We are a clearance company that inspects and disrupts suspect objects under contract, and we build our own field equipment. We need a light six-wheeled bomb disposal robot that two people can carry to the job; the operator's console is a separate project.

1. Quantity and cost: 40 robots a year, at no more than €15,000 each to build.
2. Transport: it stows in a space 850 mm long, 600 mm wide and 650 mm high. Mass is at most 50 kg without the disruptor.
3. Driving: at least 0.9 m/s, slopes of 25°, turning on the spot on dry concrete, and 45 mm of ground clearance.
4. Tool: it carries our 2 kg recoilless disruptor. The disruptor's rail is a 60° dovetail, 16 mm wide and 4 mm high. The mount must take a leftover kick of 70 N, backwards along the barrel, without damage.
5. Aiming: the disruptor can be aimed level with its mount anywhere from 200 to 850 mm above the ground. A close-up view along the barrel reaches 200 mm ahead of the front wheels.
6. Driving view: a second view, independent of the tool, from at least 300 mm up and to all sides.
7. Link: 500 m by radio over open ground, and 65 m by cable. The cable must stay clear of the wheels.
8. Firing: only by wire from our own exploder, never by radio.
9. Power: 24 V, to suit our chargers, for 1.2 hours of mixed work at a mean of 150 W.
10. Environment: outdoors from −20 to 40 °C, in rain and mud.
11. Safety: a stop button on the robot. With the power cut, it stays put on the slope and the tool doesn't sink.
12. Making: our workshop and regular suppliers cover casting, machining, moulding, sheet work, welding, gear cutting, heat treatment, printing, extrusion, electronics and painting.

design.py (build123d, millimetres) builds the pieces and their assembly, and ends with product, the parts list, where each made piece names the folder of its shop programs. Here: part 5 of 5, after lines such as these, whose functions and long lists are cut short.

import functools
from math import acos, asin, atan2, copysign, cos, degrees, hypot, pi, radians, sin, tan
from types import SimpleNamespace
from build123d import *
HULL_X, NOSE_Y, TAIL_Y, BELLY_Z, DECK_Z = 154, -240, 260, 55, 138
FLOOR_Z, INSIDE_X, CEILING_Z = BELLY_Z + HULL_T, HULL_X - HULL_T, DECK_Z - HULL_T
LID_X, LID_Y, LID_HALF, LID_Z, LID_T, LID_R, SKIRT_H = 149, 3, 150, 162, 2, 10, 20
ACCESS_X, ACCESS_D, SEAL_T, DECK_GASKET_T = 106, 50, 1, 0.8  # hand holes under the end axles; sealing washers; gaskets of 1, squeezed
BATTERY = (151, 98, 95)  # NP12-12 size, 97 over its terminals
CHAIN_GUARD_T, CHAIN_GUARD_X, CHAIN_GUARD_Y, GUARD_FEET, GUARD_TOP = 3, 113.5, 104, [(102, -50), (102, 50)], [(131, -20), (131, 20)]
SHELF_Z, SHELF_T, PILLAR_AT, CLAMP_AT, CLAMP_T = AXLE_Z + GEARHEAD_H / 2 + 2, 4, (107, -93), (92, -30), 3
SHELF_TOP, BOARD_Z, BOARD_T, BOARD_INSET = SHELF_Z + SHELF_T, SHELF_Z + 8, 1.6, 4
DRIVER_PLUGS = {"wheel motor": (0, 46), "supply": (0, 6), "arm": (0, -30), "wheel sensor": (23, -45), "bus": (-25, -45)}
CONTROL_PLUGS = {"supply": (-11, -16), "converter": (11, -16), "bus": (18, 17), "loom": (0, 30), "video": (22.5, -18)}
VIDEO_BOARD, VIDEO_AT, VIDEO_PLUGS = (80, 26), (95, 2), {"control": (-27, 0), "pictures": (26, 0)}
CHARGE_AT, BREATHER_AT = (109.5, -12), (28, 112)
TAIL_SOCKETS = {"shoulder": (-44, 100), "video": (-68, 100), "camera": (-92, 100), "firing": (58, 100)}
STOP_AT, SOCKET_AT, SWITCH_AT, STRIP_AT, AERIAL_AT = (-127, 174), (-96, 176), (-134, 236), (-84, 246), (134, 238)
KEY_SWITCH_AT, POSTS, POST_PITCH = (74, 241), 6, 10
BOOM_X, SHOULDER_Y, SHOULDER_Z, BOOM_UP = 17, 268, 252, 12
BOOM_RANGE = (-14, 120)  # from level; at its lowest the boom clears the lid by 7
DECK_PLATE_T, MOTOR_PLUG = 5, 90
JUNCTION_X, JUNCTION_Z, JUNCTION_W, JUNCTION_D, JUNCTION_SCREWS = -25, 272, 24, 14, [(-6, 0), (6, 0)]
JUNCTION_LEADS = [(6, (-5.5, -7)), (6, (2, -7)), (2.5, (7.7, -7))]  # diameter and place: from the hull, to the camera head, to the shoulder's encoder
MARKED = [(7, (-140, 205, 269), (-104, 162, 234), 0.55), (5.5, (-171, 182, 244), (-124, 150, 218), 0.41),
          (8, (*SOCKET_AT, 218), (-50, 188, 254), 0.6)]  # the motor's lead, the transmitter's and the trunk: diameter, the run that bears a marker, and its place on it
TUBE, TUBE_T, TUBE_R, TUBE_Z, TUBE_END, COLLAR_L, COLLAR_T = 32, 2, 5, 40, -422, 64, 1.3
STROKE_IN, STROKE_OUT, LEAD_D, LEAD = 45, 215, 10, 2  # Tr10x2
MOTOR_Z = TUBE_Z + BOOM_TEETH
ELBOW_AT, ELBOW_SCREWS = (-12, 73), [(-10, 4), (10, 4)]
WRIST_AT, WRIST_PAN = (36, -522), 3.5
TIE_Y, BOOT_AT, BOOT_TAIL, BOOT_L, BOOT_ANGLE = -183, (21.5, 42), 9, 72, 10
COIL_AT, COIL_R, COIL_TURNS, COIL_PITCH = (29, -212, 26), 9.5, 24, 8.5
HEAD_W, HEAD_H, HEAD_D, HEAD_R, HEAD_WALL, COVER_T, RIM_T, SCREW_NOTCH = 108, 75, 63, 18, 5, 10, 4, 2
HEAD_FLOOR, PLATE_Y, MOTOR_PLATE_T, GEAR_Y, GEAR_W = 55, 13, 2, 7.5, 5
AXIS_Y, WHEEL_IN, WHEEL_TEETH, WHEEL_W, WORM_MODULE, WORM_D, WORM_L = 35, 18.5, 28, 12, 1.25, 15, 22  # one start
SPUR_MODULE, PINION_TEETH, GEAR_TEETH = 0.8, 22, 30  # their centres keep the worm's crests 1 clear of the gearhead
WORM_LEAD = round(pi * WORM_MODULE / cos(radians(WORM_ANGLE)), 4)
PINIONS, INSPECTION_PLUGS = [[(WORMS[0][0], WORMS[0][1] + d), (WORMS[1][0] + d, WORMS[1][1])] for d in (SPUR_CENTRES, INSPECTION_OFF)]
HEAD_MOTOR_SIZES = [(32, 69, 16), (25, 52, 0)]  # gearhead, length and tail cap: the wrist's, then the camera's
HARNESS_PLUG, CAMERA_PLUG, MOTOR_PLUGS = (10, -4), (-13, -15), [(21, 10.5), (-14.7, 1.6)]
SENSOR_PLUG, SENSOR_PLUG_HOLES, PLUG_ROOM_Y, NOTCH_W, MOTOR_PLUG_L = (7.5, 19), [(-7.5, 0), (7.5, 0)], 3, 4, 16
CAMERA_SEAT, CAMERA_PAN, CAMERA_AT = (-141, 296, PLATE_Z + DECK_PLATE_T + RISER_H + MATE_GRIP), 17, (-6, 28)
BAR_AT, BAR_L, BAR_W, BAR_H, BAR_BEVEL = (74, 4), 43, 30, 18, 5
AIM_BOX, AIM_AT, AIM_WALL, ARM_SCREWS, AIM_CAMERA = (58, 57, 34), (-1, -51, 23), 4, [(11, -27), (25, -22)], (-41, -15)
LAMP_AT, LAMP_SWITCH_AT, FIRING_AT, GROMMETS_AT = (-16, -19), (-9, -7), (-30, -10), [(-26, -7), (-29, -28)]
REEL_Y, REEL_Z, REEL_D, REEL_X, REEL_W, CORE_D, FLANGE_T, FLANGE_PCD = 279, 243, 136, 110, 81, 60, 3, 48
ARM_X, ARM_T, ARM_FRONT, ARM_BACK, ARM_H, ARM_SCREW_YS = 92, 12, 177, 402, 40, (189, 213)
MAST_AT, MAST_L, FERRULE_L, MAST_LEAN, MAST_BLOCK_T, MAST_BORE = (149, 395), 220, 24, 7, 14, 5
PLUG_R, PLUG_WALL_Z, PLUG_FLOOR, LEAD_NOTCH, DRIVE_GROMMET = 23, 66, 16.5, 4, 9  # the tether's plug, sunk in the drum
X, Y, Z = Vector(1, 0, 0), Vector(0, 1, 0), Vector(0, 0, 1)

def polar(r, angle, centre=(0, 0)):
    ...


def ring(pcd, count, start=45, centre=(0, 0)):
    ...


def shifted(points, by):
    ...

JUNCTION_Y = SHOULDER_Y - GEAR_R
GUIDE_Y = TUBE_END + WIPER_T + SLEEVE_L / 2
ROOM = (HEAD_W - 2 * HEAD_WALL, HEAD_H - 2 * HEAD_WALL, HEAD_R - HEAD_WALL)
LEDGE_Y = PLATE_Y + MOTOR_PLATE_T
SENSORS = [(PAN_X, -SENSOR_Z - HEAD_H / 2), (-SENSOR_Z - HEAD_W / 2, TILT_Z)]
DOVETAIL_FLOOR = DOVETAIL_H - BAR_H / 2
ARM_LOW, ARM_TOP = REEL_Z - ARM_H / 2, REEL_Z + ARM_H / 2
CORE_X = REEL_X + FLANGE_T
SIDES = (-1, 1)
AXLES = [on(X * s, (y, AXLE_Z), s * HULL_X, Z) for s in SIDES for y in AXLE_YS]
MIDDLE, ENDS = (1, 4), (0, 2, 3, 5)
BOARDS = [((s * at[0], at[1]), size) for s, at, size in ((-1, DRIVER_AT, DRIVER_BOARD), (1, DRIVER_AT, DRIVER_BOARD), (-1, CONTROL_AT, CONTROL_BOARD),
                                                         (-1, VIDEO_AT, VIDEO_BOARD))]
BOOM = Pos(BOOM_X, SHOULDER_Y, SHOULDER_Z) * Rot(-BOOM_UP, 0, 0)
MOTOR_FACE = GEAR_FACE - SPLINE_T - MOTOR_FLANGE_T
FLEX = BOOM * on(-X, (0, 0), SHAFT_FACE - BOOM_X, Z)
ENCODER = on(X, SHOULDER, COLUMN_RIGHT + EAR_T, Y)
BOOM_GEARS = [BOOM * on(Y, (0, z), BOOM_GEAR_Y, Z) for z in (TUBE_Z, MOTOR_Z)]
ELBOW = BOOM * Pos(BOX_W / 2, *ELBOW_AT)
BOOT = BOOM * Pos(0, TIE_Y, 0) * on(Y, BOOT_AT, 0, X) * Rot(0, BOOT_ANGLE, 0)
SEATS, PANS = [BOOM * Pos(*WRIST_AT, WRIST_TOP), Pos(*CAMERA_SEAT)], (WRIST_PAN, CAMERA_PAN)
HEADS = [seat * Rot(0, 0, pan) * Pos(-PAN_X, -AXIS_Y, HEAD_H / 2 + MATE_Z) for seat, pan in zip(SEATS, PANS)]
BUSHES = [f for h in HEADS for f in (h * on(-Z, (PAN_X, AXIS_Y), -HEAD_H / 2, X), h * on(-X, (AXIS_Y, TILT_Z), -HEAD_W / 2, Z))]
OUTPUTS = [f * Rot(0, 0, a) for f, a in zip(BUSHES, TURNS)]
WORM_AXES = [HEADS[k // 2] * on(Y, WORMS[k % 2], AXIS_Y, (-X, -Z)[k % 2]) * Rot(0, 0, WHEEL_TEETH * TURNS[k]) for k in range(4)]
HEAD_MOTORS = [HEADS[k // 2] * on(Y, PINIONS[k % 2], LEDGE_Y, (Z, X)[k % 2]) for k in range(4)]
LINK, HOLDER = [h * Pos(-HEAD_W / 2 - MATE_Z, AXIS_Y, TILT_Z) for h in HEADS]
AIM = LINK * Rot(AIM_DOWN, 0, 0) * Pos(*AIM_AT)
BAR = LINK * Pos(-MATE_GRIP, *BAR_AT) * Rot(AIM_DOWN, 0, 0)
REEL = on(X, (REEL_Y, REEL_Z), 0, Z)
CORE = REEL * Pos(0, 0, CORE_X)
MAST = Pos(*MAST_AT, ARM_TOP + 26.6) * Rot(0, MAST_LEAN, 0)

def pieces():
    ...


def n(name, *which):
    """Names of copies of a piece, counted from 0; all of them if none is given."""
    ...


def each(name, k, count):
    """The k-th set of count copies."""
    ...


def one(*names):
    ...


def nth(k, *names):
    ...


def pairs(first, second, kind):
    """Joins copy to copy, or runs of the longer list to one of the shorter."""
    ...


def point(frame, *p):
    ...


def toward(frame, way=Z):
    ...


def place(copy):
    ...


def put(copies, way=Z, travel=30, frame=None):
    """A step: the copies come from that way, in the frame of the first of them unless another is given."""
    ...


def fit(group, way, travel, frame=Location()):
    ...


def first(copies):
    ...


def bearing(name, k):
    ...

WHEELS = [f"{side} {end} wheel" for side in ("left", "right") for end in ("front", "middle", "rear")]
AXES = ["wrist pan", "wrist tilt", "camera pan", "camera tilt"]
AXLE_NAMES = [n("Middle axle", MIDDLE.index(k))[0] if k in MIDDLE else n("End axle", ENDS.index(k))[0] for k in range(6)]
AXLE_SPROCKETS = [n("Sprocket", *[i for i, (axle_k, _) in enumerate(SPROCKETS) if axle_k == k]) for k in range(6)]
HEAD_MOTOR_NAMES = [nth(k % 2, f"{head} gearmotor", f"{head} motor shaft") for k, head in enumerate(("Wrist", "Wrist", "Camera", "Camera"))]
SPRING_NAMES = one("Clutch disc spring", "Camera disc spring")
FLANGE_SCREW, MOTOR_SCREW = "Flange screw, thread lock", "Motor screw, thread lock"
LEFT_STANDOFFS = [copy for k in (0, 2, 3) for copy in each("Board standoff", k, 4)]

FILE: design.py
def wheel_parts(k):
    if k in MIDDLE:
        own = nth(MIDDLE.index(k), "Drive output", "Drive spacer", "Drive washer", "Drive bolt, thread lock") + n("Sprocket key", 6 + MIDDLE.index(k))
    else:
        own = nth(ENDS.index(k), "Sprocket spacer", "Axle clip")
    return [AXLE_NAMES[k], *AXLE_SPROCKETS[k], *own, *each("Axle bearing inner", k, 2),
            *nth(k, "Wheel key", "Sprocket key", "Rim", "Tyre", "Wheel washer", "Wheel bolt, thread lock")]


def output_parts(k):
    return (nth(k, "Output shaft", "Worm wheel", "Clutch hub", "Clutch nut, thread lock", "Wheel pin", "Encoder magnet", "Flange dowel") + [SPRING_NAMES[k]]
            + each("Output bearing inner", k, 2) + each(FLANGE_SCREW, k, 4))

def head_parts(h):
    counts = {"Head housing": 1, "Head cover": 1, "Motor plate": 1, "Round connector": 2, "Head cover screw, thread lock": 6, "Thrust plug": 2, "Inspection plug": 2,
              "Motor plate screw, thread lock": 2, "Angle encoder": 2, "Motor ring": 2, MOTOR_SCREW: 10, "Worm bearing outer": 2, "Output bush": 2,
              "Bush screw, thread lock": 8, "Output bearing outer": 4, "Thrust bearing outer": 2, "Thrust cap": 2, "Thrust cap screw, thread lock": 4,
              "Motor connector": 2, "Encoder connector": 1}
    return [copy for name, count in counts.items() for copy in each(name, h, count)] + [HEAD_MOTOR_NAMES[2 * h + k][0] for k in (0, 1)]


def bodies():
    return {
        "chassis": one("Hull shell"),
        **{wheel: wheel_parts(k) for k, wheel in enumerate(WHEELS)},
        "boom": one("Boom root", "Outer tube", "Tube pin", "Collar", "Guide screw, thread lock", "Lead bearing outer", "Boom gearmotor", "Boom motor plate",
                    "Boom motor screw, thread lock", "Boom gear cover", "Gear cover screw, thread lock", "Connector elbow", "Elbow screw, thread lock", "Cable tie",
                    "Harness splice", "Shoulder shaft", "Shoulder pin", "Shoulder shim", "Shoulder bearing inner", "Flexspline", "Flexspline screw, thread lock")
                + one("Motor box cover", "Motor box screw, thread lock", "Tube wiper", "Guide peg", "Collar band", "Elbow cover", "Elbow cover screw, thread lock",
                      "Shoulder magnet") + n("Guide sleeve", 1) + n("Round connector", 4),
        "shoulder rotor": one("Wave generator", "Shoulder motor shaft", "Hub key", "Hub washer", "Hub screw, thread lock"),
        "lead screw": one("Lead screw", "Stop collar", "Stop collar pin", "Lead bearing inner", "Gear spacer", "Lead washer", "Lead end screw, thread lock")
        + nth(0, "Boom gear", "Gear screw, thread lock"),
        "telescope rotor": one("Boom motor shaft") + nth(1, "Boom gear", "Gear screw, thread lock"),
        "slide": one("Inner tube", "Lead nut", "Nut screw, thread lock", "Wrist bracket", "Tip screw, thread lock") + n("Guide sleeve", 0) + output_parts(0),
        "wrist head": head_parts(0),
        "tool holder": output_parts(1) + n("Camera", 0) + one("Tool link", "Tool bar", "Bar dowel", "Rail stop", "Rail stop screw, thread lock", "Thumb screw", "Camera arm", "Arm screw, thread lock",
                                                              "Camera box", "Box screw, thread lock", "Camera box cover", "Box cover screw, thread lock", "Lamp",
                                                              "Lamp switch", "Firing socket", "Box grommet"),
        "camera head": head_parts(1),
        "camera": output_parts(3) + n("Camera", 1) + one("Camera holder", "Camera screw, thread lock"),
        **{axis + " worm": nth(k, "Worm", "Spur gear", "Worm bearing inner", "Thrust bearing inner", "Worm washer", "Worm end screw, thread lock")
           for k, axis in enumerate(AXES)},
        **{axis + " rotor": n("Pinion", k) + HEAD_MOTOR_NAMES[k][1:] for k, axis in enumerate(AXES)},
        "reel": one("Reel core", "Inner flange", "Outer flange", "Reel screw, thread lock", "Reel knob", "Knob screw, nylon patch", "Tether", "Reel bearing outer",
                    "Slip ring rotor", "Tether clamp", "Tether clamp screw, thread lock", "Tether connector", "Rotor grommet"),
    }


def joins():
    """Glue is retaining compound on the pinions, silicone round the camera, lamp, collar and grommet, epoxy between other hard parts, else contact adhesive."""
    shell, lid = one("Hull shell"), one("Lid")
    return [
        # TIG seams
        *pairs(one("Hull floor", "Nose wall", "Coaming"), shell, "weld"), ["Nose wall-1", "Hull floor-1", "weld"], *pairs(one("Lid skirt", "Lid bead"), lid, "weld"),
        *pairs(one("Rating plate", "Serial plate"), shell, "glue"), *pairs(one("Lid gasket", "Terminal guard"), lid, "glue"), *pairs(one("Tyre"), one("Rim"), "glue"),
        *pairs(one("Axle nut"), shell, "press"), *pairs(LEFT_STANDOFFS, n("Shelf", 0), "press"),
        *pairs(each("Board standoff", 1, 4), n("Shelf", 1), "press"), *pairs(one("Axle bearing outer"), one("Axle housing"), "press"),
        *pairs(one("Axle seal"), one("Axle housing"), "press"), *pairs(one("Axle bearing inner"), AXLE_NAMES, "press"),
        *pairs(one("Column dowel"), one("Column"), "press"), *pairs(one("Shoulder bearing outer"), one("Gear housing", "Shoulder ear"), "press"),
        *pairs(one("Shoulder bearing inner", "Shoulder pin"), one("Shoulder shaft"), "press"), *pairs(one("Lead bearing outer"), one("Boom root"), "press"),
        *pairs(one("Lead bearing inner", "Stop collar pin"), one("Lead screw"), "press"), *pairs(one("Tube pin"), one("Boom root"), "press"),
        ["Wrist bracket-1", "Inner tube-1", "glue"], ["Tube wiper-1", "Outer tube-1", "glue"], ["Shoulder magnet-1", "Shoulder shaft-1", "glue"],
        *pairs(one("Thermal pad"), one("Shelf"), "glue"),
        ["Battery pad-1", "Battery clamp-1", "glue"], ["Outer tube-1", "Boom root-1", "glue"], *pairs(one("Collar", "Collar band"), one("Outer tube"), "glue"),
        ["Junction grommet-1", "Junction box-1", "glue"], ["Cable tie-1", "Outer tube-1", "tie"], ["Cable tie-1", "Harness splice-1", "tie"],
        *pairs(one("Output bearing outer"), one("Output bush"), "press"), *pairs(one("Output bearing inner"), one("Output shaft"), "press"),
        *pairs(one("Wheel pin"), one("Output shaft"), "press"), *pairs(one("Encoder magnet"), one("Output shaft"), "glue"),
        *pairs(one("Worm bearing inner"), one("Worm"), "press"), *pairs(one("Spur gear"), one("Worm"), "press"),
        *pairs(one("Thrust bearing inner"), one("Worm"), "press"), *pairs(one("Thrust plug"), one("Head cover"), "glue"),
        *pairs(one("Flange dowel"), one("Output shaft"), "press"), *pairs(one("Anchor pin"), one("Anchor"), "press"),
        *pairs(one("Bar dowel"), one("Tool link"), "press"),
        *pairs(one("Pinion"), [shaft for _, shaft in HEAD_MOTOR_NAMES], "glue"), *pairs(["Camera-1", "Lamp-1"], one("Camera box"), "glue"),
        *pairs(one("Reel bearing outer"), one("Reel core"), "press"), *pairs(one("Reel bearing inner"), one("Reel spindle"), "press"),
        ["Reel circlip-1", "Reel spindle-1", "snap"], ["Drag felt-1", "Drag disc-1", "glue"], ["Fairlead-1", "Mast block-1", "glue"],
        ["Slip ring-1", "Reel spindle-1", "glue"], ["Slip ring rotor-1", "Rotor grommet-1", "press"],
    ]


def hinge(name, parent, child, frame, way=Z, **more):
    return {"name": name, "type": "hinge", "on": parent, "moves": child, "at": point(frame, 0, 0, 0), "axis": toward(frame, way), **more}


def joints():
    """Only the telescope has stops of its own, and finds its zero on the inner one. The shoulder's and the heads' angles are read absolutely.

    Within the wrist's ranges the tool's camera can meet the boom, and a clutch then slips. The firmware, which isn't part of this design, has to hold the ranges,
    keep the two apart, keep the disruptor's tail off the camera head, and cut a motor whose joint's encoder has stood still for half a second
    """
    heads = ("wrist head", "wrist head", "camera head", "camera head")
    return [
        *[hinge(wheel, "chassis", wheel, Pos(AXLES[k].position), X) for k, wheel in enumerate(WHEELS)],
        hinge("shoulder", "chassis", "boom", BOOM, -X, range=[angle - BOOM_UP for angle in BOOM_RANGE]),
        {"name": "telescope", "type": "slide", "on": "boom", "moves": "slide", "at": point(BOOM, 0, GUIDE_Y, TUBE_Z), "axis": toward(BOOM, -Y),
         "range": [-STROKE_IN, STROKE_OUT]},
        hinge("wrist pan", "slide", "wrist head", SEATS[0], range=[-90 - WRIST_PAN, 90 - WRIST_PAN]),
        hinge("wrist tilt", "wrist head", "tool holder", LINK, X, range=[-90, 90]),
        hinge("camera pan", "chassis", "camera head", SEATS[1], range=[-170 - CAMERA_PAN, 170 - CAMERA_PAN]),
        hinge("camera tilt", "camera head", "camera", HOLDER, X, range=[-60, 60]),
        hinge("reel", "chassis", "reel", REEL * Pos(0, 0, CORE_X), holds_by=["Drag felt-1", "Inner flange-1"]),
        hinge("shoulder rotor", "chassis", "shoulder rotor", FLEX),
        hinge("lead screw", "boom", "lead screw", BOOM_GEARS[0]),
        hinge("telescope rotor", "boom", "telescope rotor", BOOM_GEARS[1]),
        *[hinge(axis + " worm", heads[k], axis + " worm", WORM_AXES[k]) for k, axis in enumerate(AXES)],
        *[hinge(axis + " rotor", heads[k], axis + " rotor", HEAD_MOTORS[k]) for k, axis in enumerate(AXES)],
    ]


def couples():
    return [
        *[{"follows": WHEELS[k], "drive": WHEELS[MIDDLE[k // 3]], "between": [AXLE_SPROCKETS[k][0], AXLE_SPROCKETS[MIDDLE[k // 3]][k % 3 // 2]], "belt": chain} for k,
          chain in zip(ENDS, one("Chain"))],
        {"follows": "shoulder rotor", "drive": "shoulder", "ratio": -100, "between": ["Wave generator-1", "Flexspline-1"], "unit": True},
        {"follows": "lead screw", "drive": "telescope", "ratio": 360 / LEAD, "between": ["Lead screw-1", "Lead nut-1"]},
        {"follows": "telescope rotor", "drive": "lead screw", "ratio": -1, "between": n("Boom gear", 1, 0)},
        *[{"follows": axis + " worm", "drive": axis, "ratio": WHEEL_TEETH, "between": nth(k, "Worm", "Worm wheel")} for k, axis in enumerate(AXES)],
        *[{"follows": axis + " rotor", "drive": axis + " worm", "ratio": -GEAR_TEETH / PINION_TEETH, "between": nth(k, "Pinion", "Spur gear")} for k,
          axis in enumerate(AXES)],
    ]


def drives():
    """A head's peak is what its clutch passes; at its current limit the motor would give 12 N m on the wrist and 3 on the camera."""
    return [
        *[{"joint": WHEELS[k], "by": nth(side, "Drive gearmotor", "Drive output"), "rated": 12, "peak": 25, "speed": 636, "brake": True} for side,
          k in enumerate(MIDDLE)],
        {"joint": "shoulder", "by": ["Shoulder gearmotor-1", "Shoulder motor shaft-1"], "rated": 40, "peak": 80, "speed": 15, "brake": True},
        {"joint": "telescope", "by": ["Boom gearmotor-1", "Boom motor shaft-1"], "rated": 200, "peak": 400, "speed": 20, "brake": True},
        *[{"joint": axis, "by": HEAD_MOTOR_NAMES[k], "rated": (8, 2)[k // 2], "peak": (10, 2.5)[k // 2], "speed": (15, 30)[k // 2], "brake": True} for k,
          axis in enumerate(AXES)],
    ]


def hull_steps():
    """The clinch nuts go into the open shell. The hull is then welded and painted. The leads are laid as their ends go in, and aren't in the order"""
    steps = [first(one("Hull shell")), *[put(each("Axle nut", side, 12)) for side in (0, 1)],
             put(one("Nose wall"), -Y, 60), put(one("Hull floor"), -Z, 90), put(n("Coaming", 0)), put(n("Coaming", 1)),
             {"put": one("Deck doubler"), "path": [[0, 0, -20], [0, -130, 0], [0, 0, 70]]}, put(one("Doubler bolt, thread lock")),
             put(one("Breather", "Tail connector", "Firing connector")),
             put(one("Stop button body", "Stop button")), put(one("Main switch")), put(one("Aerial socket", "Aerial")),
             put(one("Connector gasket", "Strip gasket")), put(one("Deck connector")),
             put(one("Connector screw, thread lock")), put(one("Terminal strip")), put(one("Strip screw, thread lock")), put(one("Rating plate")),
             put(one("Serial plate")), *[step for k in (0, 1) for step in (put(n("Nose catch", k), X), put(each("Catch screw, thread lock", k, 2), Z, 10))]]
    for k, wheel in enumerate(WHEELS):
        s, keys = SIDES[k // 3], n("Sprocket key", k, *([6 + k // 3] if k in MIDDLE else []))
        steps += [{"group": wheel + " axle", "steps": [first(n("Axle housing", k)), put(bearing("Axle bearing", 2 * k + 1)), put([AXLE_NAMES[k]], Z, 170),
                                                       put(bearing("Axle bearing", 2 * k), -Z, 110), put(n("Axle seal", k), Z, 40), put(n("Housing ring", k), -Z, 160),
                                                       put(n("Wheel key", k), X), put(keys, X)]},
                  fit(wheel + " axle", Z, 105, AXLES[k]), put(each("Axle housing screw, thread lock", k, 4), Z, 20)]
        # The middle axle is reached from above through the hatch, the others from below through the floor
        spacer, clear_x, rise = (n("Drive spacer", k // 3), 45, 110) if k in MIDDLE else (n("Sprocket spacer", ENDS.index(k)), ACCESS_X - 3, -70)
        for copy in sorted(AXLE_SPROCKETS[k] + spacer, key=lambda c: -abs(place(c).position.X)):
            steps.append({"put": [copy], "path": [[s * clear_x - place(copy).position.X, 0, 0], [0, 0, rise]]})
    steps.append(put(one("Axle clip"), -Z, 55, WORLD))
    for side, s in enumerate(SIDES):
        anchor = [first(n("Anchor", side)), put(n("Anchor pin", side))]
        steps += [*[{"put": each(name, side, 2), "path": [[-s * 30, 0, 0], [0, 0, 110]]} for name in ("Shoe shim", "Chain shoe")],
                  put(each("Belly washer M5", side, 4)), put(each("Shoe screw, nylon patch", side, 4)),
                  *[{"put": [copy], "in_place": "wound"} for copy in each("Chain", side, 2)],
                  {"group": f"anchor {side + 1}", "steps": anchor}, fit(f"anchor {side + 1}", Z, 110),
                  put(each("Belly washer M5", 4 + side, 2)), put(each("Anchor screw, thread lock", side, 2)),
                  {"put": n("Chain guard", side), "path": [[-s * 75, 0, 0], [0, LID_Y - CHAIN_GUARD_Y, 0], [0, 0, 110]]},
                  put(each("Belly washer M4", side, 2)), put(each("Guard screw, thread lock", side, 2))]
    for side, s in enumerate(SIDES):
        drive = [first(nth(side, "Drive gearmotor", "Drive output")), put(n("Torque arm", side), X), put(each("Gearmotor screw, thread lock", side, 4))]
        steps += [{"group": f"drive {side + 1}", "steps": drive}, {"put": [f"@drive {side + 1}"], "path": [[-s * 62, 0, 0], [0, -48, 0], [0, 0, 110]]}]
    steps += [put(one("Floor plug")), put(one("Key switch")), {"put": one("Arming relay"), "path": [[0, -150, 0], [0, 0, 110]]},
              {"put": one("Radio modem"), "path": [[0, -110, 0], [0, 0, 110]]},
              {"put": one("Converter"), "path": [[0, 80, 0], [0, 0, 110]]}, put(n("Belly washer M4", *range(4, 10))), put(one("Floor screw, thread lock")),
              {"put": one("Battery tray"), "path": [[0, 0, 65], [0, 5, 0], [0, 0, 50]]}, put(one("Tray screw, thread lock")),
              *[step for side in (0, 1) for step in (put(n("Drive washer", side), -Z), put(n("Drive bolt, thread lock", side)))],
              put(one("Pillar"), Z, 110), put(each("Belly washer M4", 5, 2)), put(n("Pillar screw, thread lock", 0, 1))]
    for side, studs in enumerate((LEFT_STANDOFFS, each("Board standoff", 1, 4))):
        steps += [{"group": f"shelf {side + 1}", "steps": [first(n("Shelf", side)), put(studs, -Z)]}, fit(f"shelf {side + 1}", Z, 50)]
    lid = [first(one("Lid")), put(n("Lid skirt", 0), -Z), put(n("Lid skirt", 1), -Z), put(one("Lid bead")), put(one("Keeper")), put(one("Keeper rivet"), Z, 10),
           *[put(each("Skirt rivet", k, 3), Z, 10) for k in (0, 1)], put(one("Lid gasket", "Terminal guard"), -Z)]
    return steps + [put(one("Shelf screw, thread lock")), put(n("Pillar screw, thread lock", 2, 3)), put(one("Thermal pad"), Z, 50),
                    put(one("Driver board", "Control board", "Video board"), Z, 50), put(one("Board screw, thread lock")),
                    put(one("Contactor", "Fuse holder", "Charging socket"), Z, 50), put(one("Unit screw, thread lock")), put(one("Battery"), Z, 110),
                    put(one("Battery pad"), Z, 50), put(one("Battery clamp"), Z, 50), put(one("Clamp screw, thread lock")), {"group": "lid", "steps": lid},
                    fit("lid", Z, 30), put(one("Latch"), Z, 70), put(each("Latch screw, thread lock", 0, 4)), put(each("Latch screw, thread lock", 1, 4))]


def head_steps(h):
    """The four sockets come with flying leads, which are spliced while the housing is empty; the encoders are wired to their socket on the loose motor plate.

    No fixed lead joins plate and housing: once the plate is home, the encoders' plug goes in from the front and the motors' plugs from behind, outside.
    Each output shaft is pressed into its bush on the bench: a sleeve backs the outer bearing's inner ring, and the inner bearing follows, pushed by both rings.
    The unit then slides into the housing and through the clutch, which is held there for it.
    Gear and front bearing are pressed on each worm on the bench; it is then greased and screwed in through its wheel, and comes out again the same way.
    """
    head, steps = HEADS[h], [first(n("Head housing", h)), put(each("Round connector", h, 2)), put(each("Motor connector", h, 2)), put(each("Motor ring", h, 2))]
    for k in (2 * h + 1, 2 * h):
        clutch = [first(n("Clutch hub", k)), put(n("Worm wheel", k), -Z), put([SPRING_NAMES[k]], -Z), put(n("Clutch nut, thread lock", k), -Z)]
        shaft = [first(n("Output shaft", k)), put(n("Encoder magnet", k), -Z), put(n("Flange dowel", k))]
        bush = [first(n("Output bush", k)), put(bearing("Output bearing", 2 * k + 1)), {"group": AXES[k] + " shaft", "steps": shaft},
                fit(AXES[k] + " shaft", Z, 55, BUSHES[k]), put(bearing("Output bearing", 2 * k), -Z, 40)]
        steps += [{"group": AXES[k] + " clutch", "steps": clutch}, fit(AXES[k] + " clutch", -Y, 60, head),
                  {"group": AXES[k] + " bush", "steps": bush}, fit(AXES[k] + " bush", Z, 45, BUSHES[k]), put(each("Bush screw, thread lock", k, 4), Z, 15),
                  put(n("Wheel pin", k), Y * (1, -1)[k % 2], 22, OUTPUTS[k])]
    plate = [first(n("Motor plate", h)), put(HEAD_MOTOR_NAMES[2 * h]), put(HEAD_MOTOR_NAMES[2 * h + 1]), put(each("Angle encoder", h, 2)),
             put(n("Encoder connector", h)), put(each(MOTOR_SCREW, h, 10))]
    steps += [{"group": AXES[2 * h] + " motors", "steps": plate}, fit(AXES[2 * h] + " motors", -Y, 95, head), put(each("Motor plate screw, thread lock", h, 2))]
    for k in (2 * h, 2 * h + 1):
        steps += [{"group": AXES[k] + " worm", "steps": [first(n("Worm", k)), put(n("Spur gear", k), -Z), put(bearing("Worm bearing", k), -Z)]},
                  fit(AXES[k] + " worm", -Z, 60, WORM_AXES[k]) | {"lead": WORM_LEAD, "at": point(WORM_AXES[k], 0, 0, 0)}, put(bearing("Thrust bearing", k), Z, 15),
                  *[put([copy], Z, 15) for copy in nth(k, "Worm washer", "Worm end screw, thread lock", "Thrust cap")], put(each("Thrust cap screw, thread lock", k, 2))]
    cover = [first(n("Head cover", h)), put(each("Thrust plug", h, 2))]
    return steps + [put(each("Pinion", h, 2), -Z), {"group": AXES[2 * h] + " cover", "steps": cover}, fit(AXES[2 * h] + " cover", -Y, 20, head),
                    put(each("Head cover screw, thread lock", h, 6)), put(each("Inspection plug", h, 2), -Z)]


def boom_steps():
    screw = [first(one("Lead screw")), put(one("Lead nut"), -Y, 270), put(one("Stop collar"), -Z), put(one("Stop collar pin"))]
    slide = [first(one("Inner tube")), {"group": "lead screw", "steps": screw}, fit("lead screw", Y, 275, BOOM), put(n("Guide sleeve", 0), Y, 150),
             *[put([copy]) for copy in one("Nut screw, thread lock")]]
    motor = [first(one("Boom motor plate")), put(one("Boom gearmotor", "Boom motor shaft")), put(one("Boom motor screw, thread lock"))]
    return [first(one("Boom root")), put(one("Outer tube"), -Y, 45), *[put(each("Tube pin", side, 2)) for side in (0, 1)], put(one("Collar band"), -Y, 95),
            put(bearing("Lead bearing", 0)), put(bearing("Lead bearing", 1)), {"group": "slide", "steps": slide}, fit("slide", -Y, 500, BOOM),
            put(n("Guide sleeve", 1), -Y, 135), *[put([copy]) for copy in one("Guide peg")], put(one("Collar"), -Y, 160),
            put(one("Guide screw, thread lock")), put(one("Tube wiper"), -Y, 90), {"group": "telescope motor", "steps": motor},
            fit("telescope motor", Y, 75, BOOM), put(one("Gear spacer")), *[put([copy]) for k in (0, 1) for copy in nth(k, "Boom gear", "Gear screw, thread lock")],
            put(one("Lead washer")), put(one("Lead end screw, thread lock")), put(one("Boom gear cover"), Y), put(one("Gear cover screw, thread lock"), Z, 35),
            put(one("Connector elbow"), X), put(one("Elbow screw, thread lock")), put(one("Motor box cover"), -Y), put(one("Motor box screw, thread lock")),
            put(one("Elbow cover"), -Y), put(one("Elbow cover screw, thread lock")), put(one("Harness splice"), X, 20, BOOM), {"put": one("Cable tie"), "in_place": "tied"}]


def arm_steps():
    foot = [first(one("Pedestal base")), put(one("Column")), put(each("Column screw, thread lock", 0, 4)), put(one("Column dowel"), Z, 55)]
    motor = [first(one("Motor flange")), put(one("Shoulder gearmotor", "Shoulder motor shaft")), put(one("Shoulder motor screw, thread lock")),
             {"put": one("Hub key"), "path": [[0, 0, 3], [25, 0, 0]]}, put(one("Wave generator"), -Z), put(one("Hub washer"), -Z), put(one("Hub screw, thread lock"))]
    box = [first(one("Camera box")), put(one("Lamp switch")), put(one("Box grommet")), put(one("Camera arm"), -Z), put(one("Box screw, thread lock"), Z, 12),
           put(one("Lamp")), put(one("Firing socket")), put(one("Camera box cover"), -Z), put(one("Box cover screw, thread lock"))]
    tool = [first(one("Tool link")), put(one("Bar dowel"), -Z), put(one("Tool bar"), -X), put(n("Thumb screw", 0)), put(n("Thumb screw", 1)),
            put(one("Rail stop"), Y), put(one("Rail stop screw, thread lock")),
            {"group": "aiming camera", "steps": box}, fit("aiming camera", -X, 30, LINK), put(one("Arm screw, thread lock")), put(n("Camera", 0), Z, 95)]
    seat = [first(one("Camera plate")), put(one("Camera riser")), put(each("Bracket screw, thread lock", 1, 4)), put(one("Head bracket")),
            put(each("Bracket screw, thread lock", 0, 4))]
    return [
        {"group": "foot", "steps": foot}, fit("foot", Z, 20), put(one("Base bolt, thread lock")),
        {"group": "gear housing", "steps": [first(one("Gear housing")), put(bearing("Shoulder bearing", 0), -Z, 40), put(one("Bearing washer")),
                                            put(one("Bearing screw, thread lock"), Z, 40)]}, fit("gear housing", -X, 15), put(n("Column screw, thread lock", 4, 5)),
        put(one("Shoulder shim")), {"group": "boom", "steps": boom_steps()}, fit("boom", Z, 80, BOOM), put(one("Shoulder shaft"), -Z, 90),
        put(one("Shoulder pin"), -Z, 48), {"group": "ear", "steps": [first(one("Shoulder ear")), put(bearing("Shoulder bearing", 1), -Z)]}, fit("ear", X, 15),
        put(n("Column screw, thread lock", 6, 7)), put(one("Shoulder magnet"), Z, 10), put(one("Shoulder encoder"), Z, 10),
        put(one("Encoder screw, thread lock"), Z, 12), put(n("Round connector", 4), Z, 8), put(one("Flexspline", "Circular spline")),
        put(one("Flexspline screw, thread lock")), {"group": "shoulder motor", "steps": motor}, fit("shoulder motor", -X, 30),
        *[{"put": [copy], "path": [[-30, 0, 0], [0, *way]]} for copy, way in zip(one("Spline screw, thread lock"), ring(60, 8, 22.5))],
        put(one("Junction box"), -Y, 10), put(one("Junction screw, thread lock"), Z, 18), put(one("Junction grommet"), -Z, 10),
        {"group": "wrist", "steps": head_steps(0) + [put(one("Wrist bracket"), -Z, 10), put(each(FLANGE_SCREW, 0, 4)), {"group": "tool holder", "steps": tool},
                                                     fit("tool holder", -X, 15, LINK), put(each(FLANGE_SCREW, 1, 4))]},
        fit("wrist", -Y, 45, BOOM), put(one("Tip screw, thread lock"), Z, 17),
        {"group": "camera seat", "steps": seat}, fit("camera seat", -X, 60), put(n("Plate screw, thread lock", 0, 1, 2), Z, 14),
        put(one("Video transmitter"), -Y), put(n("Plate screw, thread lock", 3)), put(one("Video aerial")),
        {"group": "camera head", "steps": head_steps(1) + [put(one("Head foot"), -Z, 10), put(each(FLANGE_SCREW, 2, 4)), put(one("Camera holder"), -X, 10),
                                                           put(each(FLANGE_SCREW, 3, 4)), put(n("Camera", 1), Z, 80), put(one("Camera screw, thread lock"))]},
        fit("camera head", Y, 60), put(one("Index plunger"), Z, 15), {"put": one("Bracket catch"), "path": [[0, 0, 2], [0, -25, 0]]},
        put(one("Bracket catch screw, thread lock"), Z, 10), *[put([copy], Z, 10) for copy in one("Motor lead marker", "Video lead marker", "Trunk marker")],
    ]


def reel_steps():
    """The tether goes on last, and is changed with the drum shut: it is plugged in, its dead turns are laid and clamped, and the rest is wound over them."""
    drum = [first(one("Reel core")), put(bearing("Reel bearing", 0), -Z), put(bearing("Reel bearing", 1)), put(one("Inner flange")),
            put(each("Reel screw, thread lock", 0, 3)), {"put": one("Tether connector"), "path": [[-7, 0, 0], [0, 0, -60]]}]
    flange = [first(one("Outer flange")), put(one("Reel knob")), put(one("Knob screw, nylon patch")), put(one("Rotor grommet"))]
    arm = [first(one("Reel arm")), put(one("Mast block"), X), put(one("Mast block screw, thread lock")), put(one("Reel spindle"), -Z, 110),
           put(one("Spindle screw, thread lock")), put(one("Slip ring", "Slip ring rotor"), -Z, 115), put(one("Drag plunger")), put(one("Drag disc"), Z, 95),
           put(one("Drag felt"), Z, 95), put(one("Fairlead"), -Z)]
    return [put(one("Trunnion"), Z, 10), put(one("Reel post"), X), put(one("Trunnion screw, thread lock"), Z, 40), {"group": "reel arm", "steps": arm},
            fit("reel arm", Z, 90), put(one("Reel arm screw, thread lock")), {"group": "drum", "steps": drum}, fit("drum", X, 90), put(one("Reel circlip")),
            {"group": "outer flange", "steps": flange}, fit("outer flange", X, 15), put(each("Reel screw, thread lock", 1, 3)),
            put(one("Tether clamp"), -X, 50), put(one("Tether clamp screw, thread lock")), {"put": one("Tether"), "in_place": "wound"},
            put(one("Mast foot", "Tether mast", "Mast ferrule", "Mast tip"), Z, 35), put(one("Mast screw, thread lock"))]


def wheel_steps():
    return [step for k, wheel in enumerate(WHEELS) for step in ({"group": wheel, "steps": [first(n("Rim", k)), put(n("Tyre", k), -Z, 100, AXLES[k])]},
                                                                fit(wheel, Z, 80, AXLES[k]), put(n("Wheel washer", k)), put(n("Wheel bolt, thread lock", k)))]


RED, DARK, WHITE, GREY = "#c0281e rubber", "#26262a rubber", "#eee8d8 rubber", "#8b8d90 rubber"
WORLD = Location()


def along(body, frame, *corners):
    return [(body, (frame * Pos(*corner)).position) for corner in corners]


def hull(*corners):
    return along("chassis", WORLD, *corners)


def lead(d, finish, corners, bend=0):
    """A cable along straight runs, rounded at each corner to that radius or to 3.6 diameters."""
    points = [p for _, p in corners]
    ways, lengths = [(b - a).normalized() for a, b in zip(points, points[1:])], [(b - a).length for a, b in zip(points, points[1:])]
    tans = [0] + [tan(radians(a.get_angle(b)) / 2) for a, b in zip(ways, ways[1:])] + [0]
    marks = [(corners[0][0], points[0], ways[0])]
    for k, (a, b) in enumerate(zip(ways, ways[1:]), 1):
        r = min(bend or 3.6 * d, lengths[k - 1] / (tans[k - 1] + tans[k]), lengths[k] / (tans[k] + tans[k + 1]))
        apex = points[k] + (b - a).normalized() * r * ((1 + tans[k] ** 2) ** 0.5 - 1)
        marks += [(corners[k][0], p, way) for p, way in ((points[k] - a * r * tans[k], a), (apex, (a + b).normalized()), (points[k] + b * r * tans[k], b))]
    marks.append((corners[-1][0], points[-1], ways[-1]))
    kept = [m for m, following in zip(marks, marks[1:]) if (following[1] - m[1]).length > 0.5] + marks[-1:]
    return {"d": d, "finish": finish, "through": [[body, [round(v, 2) for v in p], [round(v, 3) for v in way]] for body, p, way in kept]}


def plug(board, name, z, dx=0, dy=0):
    """Down from the height z into a plug on the left (0) or right (1) driver board, the control board (2) or the video board (3)."""
    x, y = shifted([(DRIVER_PLUGS, DRIVER_PLUGS, CONTROL_PLUGS, VIDEO_PLUGS)[board][name]], BOARDS[board][0])[0]
    return hull((x + dx, y + dy, z), (x + dx, y + dy, BOARD_Z + BOARD_T))


def duct(pin, row, layer, to_y):
    """From a pin of the loom's plug, 1 to 16, along the channel that the left chain guard, the shelf and the hull make; it holds three by three leads."""
    dx, dy, x, z = 3 * ((pin - 1) % 8) - 10.5, 1.5 if pin <= 8 else -1.5, -139.5 - 3.3 * row, SHELF_Z + 1.6 + 3.3 * layer
    return plug(2, "loom", 144 - dy, dx, dy)[::-1] + hull((dx - 116, -48, 144 - dy), (-129, -34, 129.5), (x, -18, 129.5), (x, 10, z), (x, to_y, z))


def tail(socket, outside=False, dx=0):
    """Straight into a socket in the rear wall, or from outside into its plug."""
    x, z = TAIL_SOCKETS[socket]
    return hull(*[(x + dx, TAIL_Y + y, z) for y in ((54, 29) if outside else (-26, -4.5))])


def up_to(at, z, end, dx=0, dy=0):
    return hull((at[0] + dx, at[1] + dy, z), (at[0] + dx, at[1] + dy, end))


def power_leads():
    top, low, high = FLOOR_Z + BATTERY[2] + 2.2, 150, 155
    return [
        lead(4, RED, hull((70, -117, top), (100, -117, top), (100, -117, 144.5))),
        lead(4, RED, hull((109, -104, 136), (109, -87, 136))),
        lead(4, RED, hull((103, -57, 148)) + plug(1, "supply", low, -3)),
        lead(4, RED, hull((117, -57, 148), (124, 141, high), (-70, 141, high)) + plug(0, "supply", high, -3)),
        lead(4, DARK, hull((70, -53, top), (92, -60, top), (92, -5, top), (58, 40, top), (58, 107, top), (35, 107, top))),
        lead(4, DARK, hull((-35, 107, top), (-60, 107, top)) + plug(0, "supply", top, 3)),
        lead(4, DARK, hull((-32, 113, top), (-32, 132, top), (72, 132, top)) + plug(1, "supply", top, 3)),
        lead(3.5, GREY, hull((118, -87, 149), (118, -137, 149), (-120, -137, 149)) + plug(2, "supply", 149, 0, 1.5)),
        lead(2.5, RED, hull((112, -124, 137), (112, -137, 137), (90, -137, 144.5), (-100, -137, 144.5)) + plug(2, "supply", 144.5, -1.5, -1.5)),
        lead(2.5, DARK, hull((-32, 105, top), (-32, 72, top), (-60, 44, top), (-90, 8, 153), (-90, -70, 153)) + plug(2, "supply", 153, 1.5, -1.5)),
        lead(3, GREY, plug(2, "converter", 148)[::-1] + hull((-98, -131, 148), (-98, -141, 124), (-98, -162, 100), (-98, -162, 72), (-45, -162, 72))),
        *[lead(5, DARK, plug(k, "wheel motor", low)[::-1] + hull((40 * s, 128, low), (40 * s, 128, 92), (40 * s, 172, 92), (62 * s, 172, 92)))
          for k, s in enumerate(SIDES)],
    ]


def signal_leads():
    connector, bush, key = DECK_Z + DECK_GASKET_T - 12, DECK_Z + DECK_GASKET_T - 6, DECK_Z - 24
    arm = lambda k, dx, x: plug(k, "arm", 153, dx)[::-1] + hull((SIDES[k] * 66 + dx, 136, 153), (x, 136, 153), (x, 136, 108))
    picture = lambda k: plug(3, "pictures", 152 - 3 * k, 0, 3 * k - 6)[::-1] + hull((-51.5, 30, 152 - 3 * k), (-51, 141 - 3 * k, 152 - 3 * k),
                                                                                  (-50, 141 - 3 * k, 115 - 3 * k), (-50, 176, 115 - 3 * k))
    return [
        lead(3, GREY, plug(2, "bus", 149)[::-1] + plug(0, "bus", 149, -2)),
        lead(3, GREY, plug(0, "bus", 148, 2)[::-1] + hull((-56, 60, 148), (-56, 126, 146), (53, 124, 146), (53, 60, 148)) + plug(1, "bus", 148)),
        lead(3, GREY, plug(2, "video", 152)[::-1] + plug(3, "control", 152)),
        *[lead(3, GREY, plug(k, "wheel sensor", 150)[::-1] + hull((62 * s, 128, 150), (30 * s, 128, 150), (30 * s, 128, 100), (30 * s, 180, 100), (64 * s, 180, 100)))
          for k, s in enumerate(SIDES)],
        lead(5, GREY, arm(0, -5, -20) + hull((-20, 190, 108)) + tail("shoulder")),
        lead(4, GREY, arm(0, 5, -12) + hull((-12, 190, 108)) + tail("camera", dx=2)),
        lead(5, GREY, arm(1, 0, 20) + hull((0, 200, 112), (-99, 216, 112), (-99, 180, 112), (-99, 180, connector))),
        # Pictures and 12 V
        lead(2.5, DARK, picture(0) + up_to(SOCKET_AT, 118, connector, 0, -4)),
        lead(2.5, DARK, picture(1) + up_to(STRIP_AT, 112, bush, 1.2, -2)),
        lead(2.5, DARK, picture(2) + hull((-56, 198, 108)) + tail("camera", dx=-2)),
        lead(2.5, DARK, picture(3) + tail("video")),
        lead(2.5, DARK, picture(4) + hull((-60, 205, 100), (-60, 205, 75), (-45, 205, 75))),
        # The loom: stop button, main switch, radio modem, tether, charging socket, and the arming relay's coil by way of the key switch
        lead(2.5, RED, duct(4, 0, 2, 156) + hull((-132.5, 168.5, 129.2))),
        lead(2.5, RED, duct(11, 1, 2, 166) + hull((-134.8, 174, 129.2))),
        lead(2.5, RED, duct(3, 2, 2, 226) + hull((-137.6, 234.6, 129.2))),
        lead(2.5, RED, duct(1, 2, 1, 220) + hull((-136, 232.6, 125.9))),
        lead(2.5, GREY, duct(14, 0, 1, 196) + hull((-102, 196, 125.9), (-102, 196, 75), (-45, 196, 75))),
        lead(2.5, GREY, duct(12, 1, 1, 214) + hull((-116, 232, 125.9)) + up_to(STRIP_AT, 118, bush, -2.3)),
        lead(3, GREY, plug(2, "loom", 153.5, -10.5, -1.5)[::-1]
             + hull((-128, -137, 153.5), (131, -137, 153.5), (131, CHARGE_AT[1], 132), (CHARGE_AT[0] + 8, CHARGE_AT[1], 132))),
        lead(2.5, RED, duct(7, 1, 0, 208) + hull((-110, 218, 122.6), (-84, 218, 104), (50, 218, 102)) + up_to(KEY_SWITCH_AT, 102, key, -2)),
        lead(2.5, RED, up_to(KEY_SWITCH_AT, 68, key, 2)[::-1] + hull((45, 241, 68))),
        lead(2.5, RED, duct(8, 0, 0, 204) + hull((-106, 208, 122.6), (-100, 235, 68), (-45, 235, 68))),
        # The firing pair, screened
        lead(2.5, WHITE, up_to(STRIP_AT, 72, bush, 1.2, 2)[::-1] + hull((-45, 244, 72))),
        lead(2.5, WHITE, hull((45, 234, 74), (TAIL_SOCKETS["firing"][0], 234, 74)) + tail("firing")),
        lead(2.5, DARK, hull((45, 205, 75), (100, 205, 75), (100, 238, 130.5), (130, 238, 130.5))),
    ]


def head_leads(h):
    """In the housing, from the harness socket to the other three and to the encoders' plug; on the motor plate, from the encoders and motors to their plugs"""
    (x, z), (plug_x, plug_z), body, wall, deep = HARNESS_PLUG, SENSOR_PLUG, ("wrist head", "camera head")[h], HEAD_D - 4.5, HEAD_FLOOR - 5
    end, plugged, notch, front = LEDGE_Y + sum(HEAD_MOTOR_SIZES[h][1:]), HEAD_D + MOTOR_PLUG_L, ROOM[1] / 2 - NOTCH_W / 2, PLUG_ROOM_Y + 2.5
    u_turn = lambda a, b, start, apex, stop: [(a[0], start, a[1]), (a[0], apex, a[1]), (b[0], apex, b[1]), (b[0], stop, b[1])]
    motors = [u_turn(motor, socket, end, max(end, plugged) + 8.5, plugged) for motor, socket in zip(PINIONS, MOTOR_PLUGS)]
    runs = [*[u_turn(pin, socket, wall, deep, wall) for pin, socket in zip(((x + 3, z + 1), (x - 3, z + 1), (x, z - 3)), MOTOR_PLUGS + [CAMERA_PLUG])],
            u_turn((x, z + 3), (plug_x, notch), wall, deep, front) + [(plug_x, front, plug_z + 2.25)],
            u_turn(SENSORS[0], (plug_x + 2, plug_z), LEDGE_Y + 28, deep - 2, LEDGE_Y + 6), u_turn(SENSORS[1], (plug_x - 2, plug_z), LEDGE_Y + 28, deep - 2, LEDGE_Y + 6)]
    return [lead(2.5, DARK, along(body, HEADS[h], *run)) for run in motors] + [lead(1.5, GREY, along(body, HEADS[h], *run)) for run in runs]


def behind(h, at, *more):
    """By way of these points into a plug on a head's back."""
    return along(("wrist head", "camera head")[h], HEADS[h], *more, (at[0], HEAD_D + 50, at[1]), (at[0], HEAD_D + 29, at[1]))


def coil(ahead=0):
    """It hangs beside the boom; its front half goes out with the slide. The firing lead is its twin, half a pitch ahead."""
    (x, y, z), steps, turns = COIL_AT, 6 * COIL_TURNS, []
    for k in range(steps + 1):
        share = k / steps
        sag = sin(pi * share)
        across, up = polar(COIL_R / cos(pi / 6), 90 - 60 * k)
        turns += along("boom" if share < 0.5 else "slide", BOOM,
                       (x + 11 * share + 5 * sag + across, y - ahead - share * COIL_TURNS * COIL_PITCH, z + 14 * share - 22 * sag + up))
    return turns

def boom_leads():
    """The trunk's slack for the shoulder hangs under the boom; the firing lead crosses that joint at its axis"""
    tool, (x, z), (firing_x, firing_z) = "tool holder", *GROMMETS_AT
    return [
        lead(MARKED[2][0], DARK, hull((*SOCKET_AT, DECK_Z + DECK_GASKET_T + 38), *MARKED[2][1:3], (14, 191, 254), (4, 156, 178), (4, 84, 178))
             + along("boom", BOOT, (0, 56, 50), (0, 8, 50))),
        lead(6, DARK, along("boom", BOOM, (44, ELBOW_AT[0], 33), (44, ELBOW_AT[0] - 1, 4)) + along("boom", BOOT, (0, 0, BOOT_L + 18), (0, 0, -10))
             + coil() + behind(0, HARNESS_PLUG)),
        lead(2.2, RED, along("boom", ELBOW, (14, 0, -6.5), (14, 0, 1)) + along("boom", BOOM, (16, *ELBOW_AT), (16, -16, 94.5), (0, -19, 94.5), (0, -19, MOTOR_Z + 13))),
        lead(2.4, DARK, tail("firing", True)[1:] + hull((58, 299, 100), (58, 299, 120), (56, 264, 146), (56, 272, 250))
             + along("boom", BOOM, (38, -32, 24), (18.8, -100, 30), (18.8, -200, 30)) + coil(COIL_PITCH / 2)
             + along("wrist head", HEADS[0], (8, 122, -20), (-45, 107, -44)) + along(tool, LINK, (0, 12, -43))
             + along(tool, AIM, (firing_x, 26, -46), (firing_x, 12, firing_z), (firing_x, -14, firing_z), (-20, *FIRING_AT), (-6, *FIRING_AT)), COIL_R),
        lead(3, DARK, along(tool, AIM, (AIM_CAMERA[0], 26, AIM_CAMERA[1])) + along(tool, LINK, (-41, -14, 0), (-31, 3, 13), (-41, 24, 2), (-34, 6, -26), (0, 22, -36))
             + behind(0, CAMERA_PLUG, (-45, 107, -36)), 14),
        lead(3, WHITE, along(tool, AIM, (LAMP_AT[0] - 4, -43, LAMP_AT[1] + 3), (x, -18, z), (x, 10, z))
             + along(tool, LINK, (-28, -18, 0), (-32, 10, 5), (-46, 14, -14), (-26, -2, -24), (0, 17, -39)) + behind(0, CAMERA_PLUG, (-45, 107, -40)), 14),
        *[lead(1.5, RED, along(tool, AIM, (LAMP_AT[0] + d, -43, LAMP_AT[1]), *[(LAMP_SWITCH_AT[0] + d, y, LAMP_SWITCH_AT[1]) for y in (-18, -10)])) for d in (-1, 1)],
    ]


def pedestal_leads():
    """The shoulder motor's and the transmitter's leads loop forward, and run back along the column to the rear wall"""
    spliced = lambda k, down_to: up_to((JUNCTION_X, JUNCTION_Y), down_to, JUNCTION_Z - 20, *JUNCTION_LEADS[k][1])[::-1]
    feed, head, encoder = [d for d, _ in JUNCTION_LEADS]
    return [
        lead(MARKED[0][0], DARK, hull((MOTOR_FACE - MOTOR_PLUG, 224, 271), *MARKED[0][1:3], (-62, 140, 206), (-8.5, 154, 184), (-8.5, 236, 170), (-44, 314, 150))
             + tail("shoulder", True), 70),
        lead(MARKED[1][0], DARK, hull((-172, 207, 248.5), *MARKED[1][1:3], (-64, 148, 198), (-8, 163, 174), (-8, 226, 161), (-68, 314, 144))
             + tail("video", True), 70),
        lead(feed, DARK, spliced(0, 190) + hull((-32, 262, 176), (-92, 314, 146)) + tail("camera", True)),
        lead(head, DARK, spliced(1, 200) + hull((-70, 330, 200), (-150, 400, 250)) + behind(1, HARNESS_PLUG), 40),
        lead(encoder, DARK, spliced(2, 226) + hull((-17, 193, 226), (49.5, 193, 226)) + along("chassis", ENCODER, (-32, 0, 2.5), (-11, 0, 2.5))),
        lead(3, DARK, along("camera", HOLDER, (CAMERA_AT[0], 47, CAMERA_AT[1]), (CAMERA_AT[0], 70, CAMERA_AT[1]), (CAMERA_AT[0], 74, -12))
             + behind(1, CAMERA_PLUG, (-38, 122, -32)), 16),
    ]


def tether_leads():
    """The slip ring's leads end in the drum's socket and carry no pull. The tether runs taut from under the drum round the fairlead."""
    (x, y), tip, drum = MAST_AT, MAST_L + FERRULE_L + 30, polar(REEL_D / 2 - 1, -73, (REEL_Y, REEL_Z))
    return [
        lead(1.5, DARK, along("reel", CORE, (-PLUG_R, 0, PLUG_WALL_Z + 6), (-PLUG_R, 0, REEL_W - 2.2), (-3, 0, REEL_W - 2.2))),
        lead(3, DARK, hull((ARM_X - 16, REEL_Y, REEL_Z), (65, REEL_Y, REEL_Z), (65, 262, 190), (52, 246, 143), (STRIP_AT[0] + 29, STRIP_AT[1], 148)), 25),
        lead(3, DARK, hull((x, *drum), (x, y - 0.9, ARM_LOW - 15.5), (x, y - 0.8, ARM_LOW - 5), (x, y, ARM_TOP + 16), (x + 1, y, ARM_TOP + 36))
             + along("chassis", MAST, (0, 0, tip - 2), (0, 0.1, tip - 1), (0, 0.4, tip + 15))
             + hull((213, 400, 569), (236, 425, 500), (250, 510, 310), (180, 600, 1.6), (-20, 560, 1.6)), 400),
    ]


# Rails
#   24 V, 40 A: two 12 V 12 Ah batteries in series, through the main fuse (red 4 mm2 leads) and back by the dark ones; the hull carries no current
#   24 V drives, 40 A: from the main fuse through the contactor to both driver boards; it leaves them only through bridges that limit their current
#   24 V control, 7.5 A: from the second fuse to the control board and the main switch, back by its own dark lead; the charging socket, under the lid, feeds in
#   ahead of the switch
#   24 V RUN, 1.5 A: through the stop button; it feeds the contactor's coil, the brakes (0.5 A fuse each), the gate drivers' enable and the arming relay
#   12 V, 2 A: converter, by way of the video board; 1 A fuse for cameras and lamp, 1 A fuse and a relay for the radio modem and the video transmitter
#   5 V, 1 A: a step-down module on each driver board and the control board; for its controller and the encoders
# Left driver board: left wheel motor (8 A, 17 A peak, read by a shunt) with brake and encoder by its own two leads; by the rear wall's shoulder socket, the shoulder
#   motor (2.1 A) with brake and encoder (8 cores); by its camera socket and the junction box, the camera's pan and tilt motors (0.3 A, limited to 0.45), their
# Right driver board: right wheel motor likewise; by the deck connector and the trunk (16 cores), which branches in the boot, the telescope motor (1.2 A) with encoder,
#   and by the coiled lead (11 cores) the wrist's pan and tilt motors (0.5 A, limited to 0.75) with their Hall encoders, the aiming camera and the lamp
# Control board: stop button, main switch, contactor coil, arming relay, radio modem, the tether's RS-485 pair by the slip ring and the binding posts; I2C to the drivers
# Video board, to the tether's second pair or to the transmitter
# Firing pair: the tether's third, fed only by the operator's exploder, so that a shot needs the tether. From the binding posts it has screened leads and plugs of its
#   own. The arming relay keeps the tool's side cut off and shorted until the key is turned, the stop button is up and the operator arms it
# A lead of several cores is drawn as one line, and its lugs, its ties and the boards' plugs aren't drawn
def cables():
    return power_leads() + signal_leads() + head_leads(0) + head_leads(1) + boom_leads() + pedestal_leads() + tether_leads()


if __name__ == "__main__":
    product = {
        "name": "Vezdekhod-TM3 six-wheeled bomb disposal robot",
        "yearly": 40,
        "pieces": pieces(),
        "bodies": bodies(),
        "joins": joins(),
        "joints": joints(),
        "stops": [{"joint": "telescope", "at": -STROKE_IN, "between": ["Inner tube-1", "Boom root-1"]},
                  {"joint": "telescope", "at": STROKE_OUT, "between": ["Lead nut-1", "Stop collar-1"]}],
        "couples": couples(),
        "drives": drives(),
        "rolls": {"along": [0, -1, 0], "wheels": [[wheel, tyre] for wheel, tyre in zip(WHEELS, one("Tyre"))]},
        "tools": [{"on": "Tool bar-1", "at": point(BAR, -BAR_L / 2, 0, DOVETAIL_FLOOR), "payload_kg": 2}],
        "cables": cables(),
        "order": hull_steps() + arm_steps() + reel_steps() + wheel_steps(),
        "show": [{"move": {"roll": 300, "reel": 260, "camera pan": -45}, "seconds": 1.4},
                 {"move": {"shoulder": 60, "camera pan": 40, "camera tilt": -30, "wrist tilt": 50}, "seconds": 1.4},
                 {"move": {"telescope": 180, "wrist pan": 45, "camera pan": -17}, "seconds": 1.2},
                 {"move": {"shoulder": -24, "wrist tilt": 10, "wrist pan": -20, "camera tilt": 20}, "seconds": 1.4},
                 {"move": {"shoulder": 0, "telescope": 0, "wrist pan": 0, "wrist tilt": 0, "camera pan": 0, "camera tilt": 0}, "seconds": 1.2}],
        "spec": {"grams": 40000, "volts": 24, "watts": 150, "run_hours": 1.2, "use": "vehicle, outdoor", "celsius": [-20, 40],
                 "loads": [{"on": "Tool bar-1", "newtons": 70, "way": toward(BAR, Y), "at": point(BAR, -BAR_L / 2, 0, DOVETAIL_FLOOR)}]},
    }
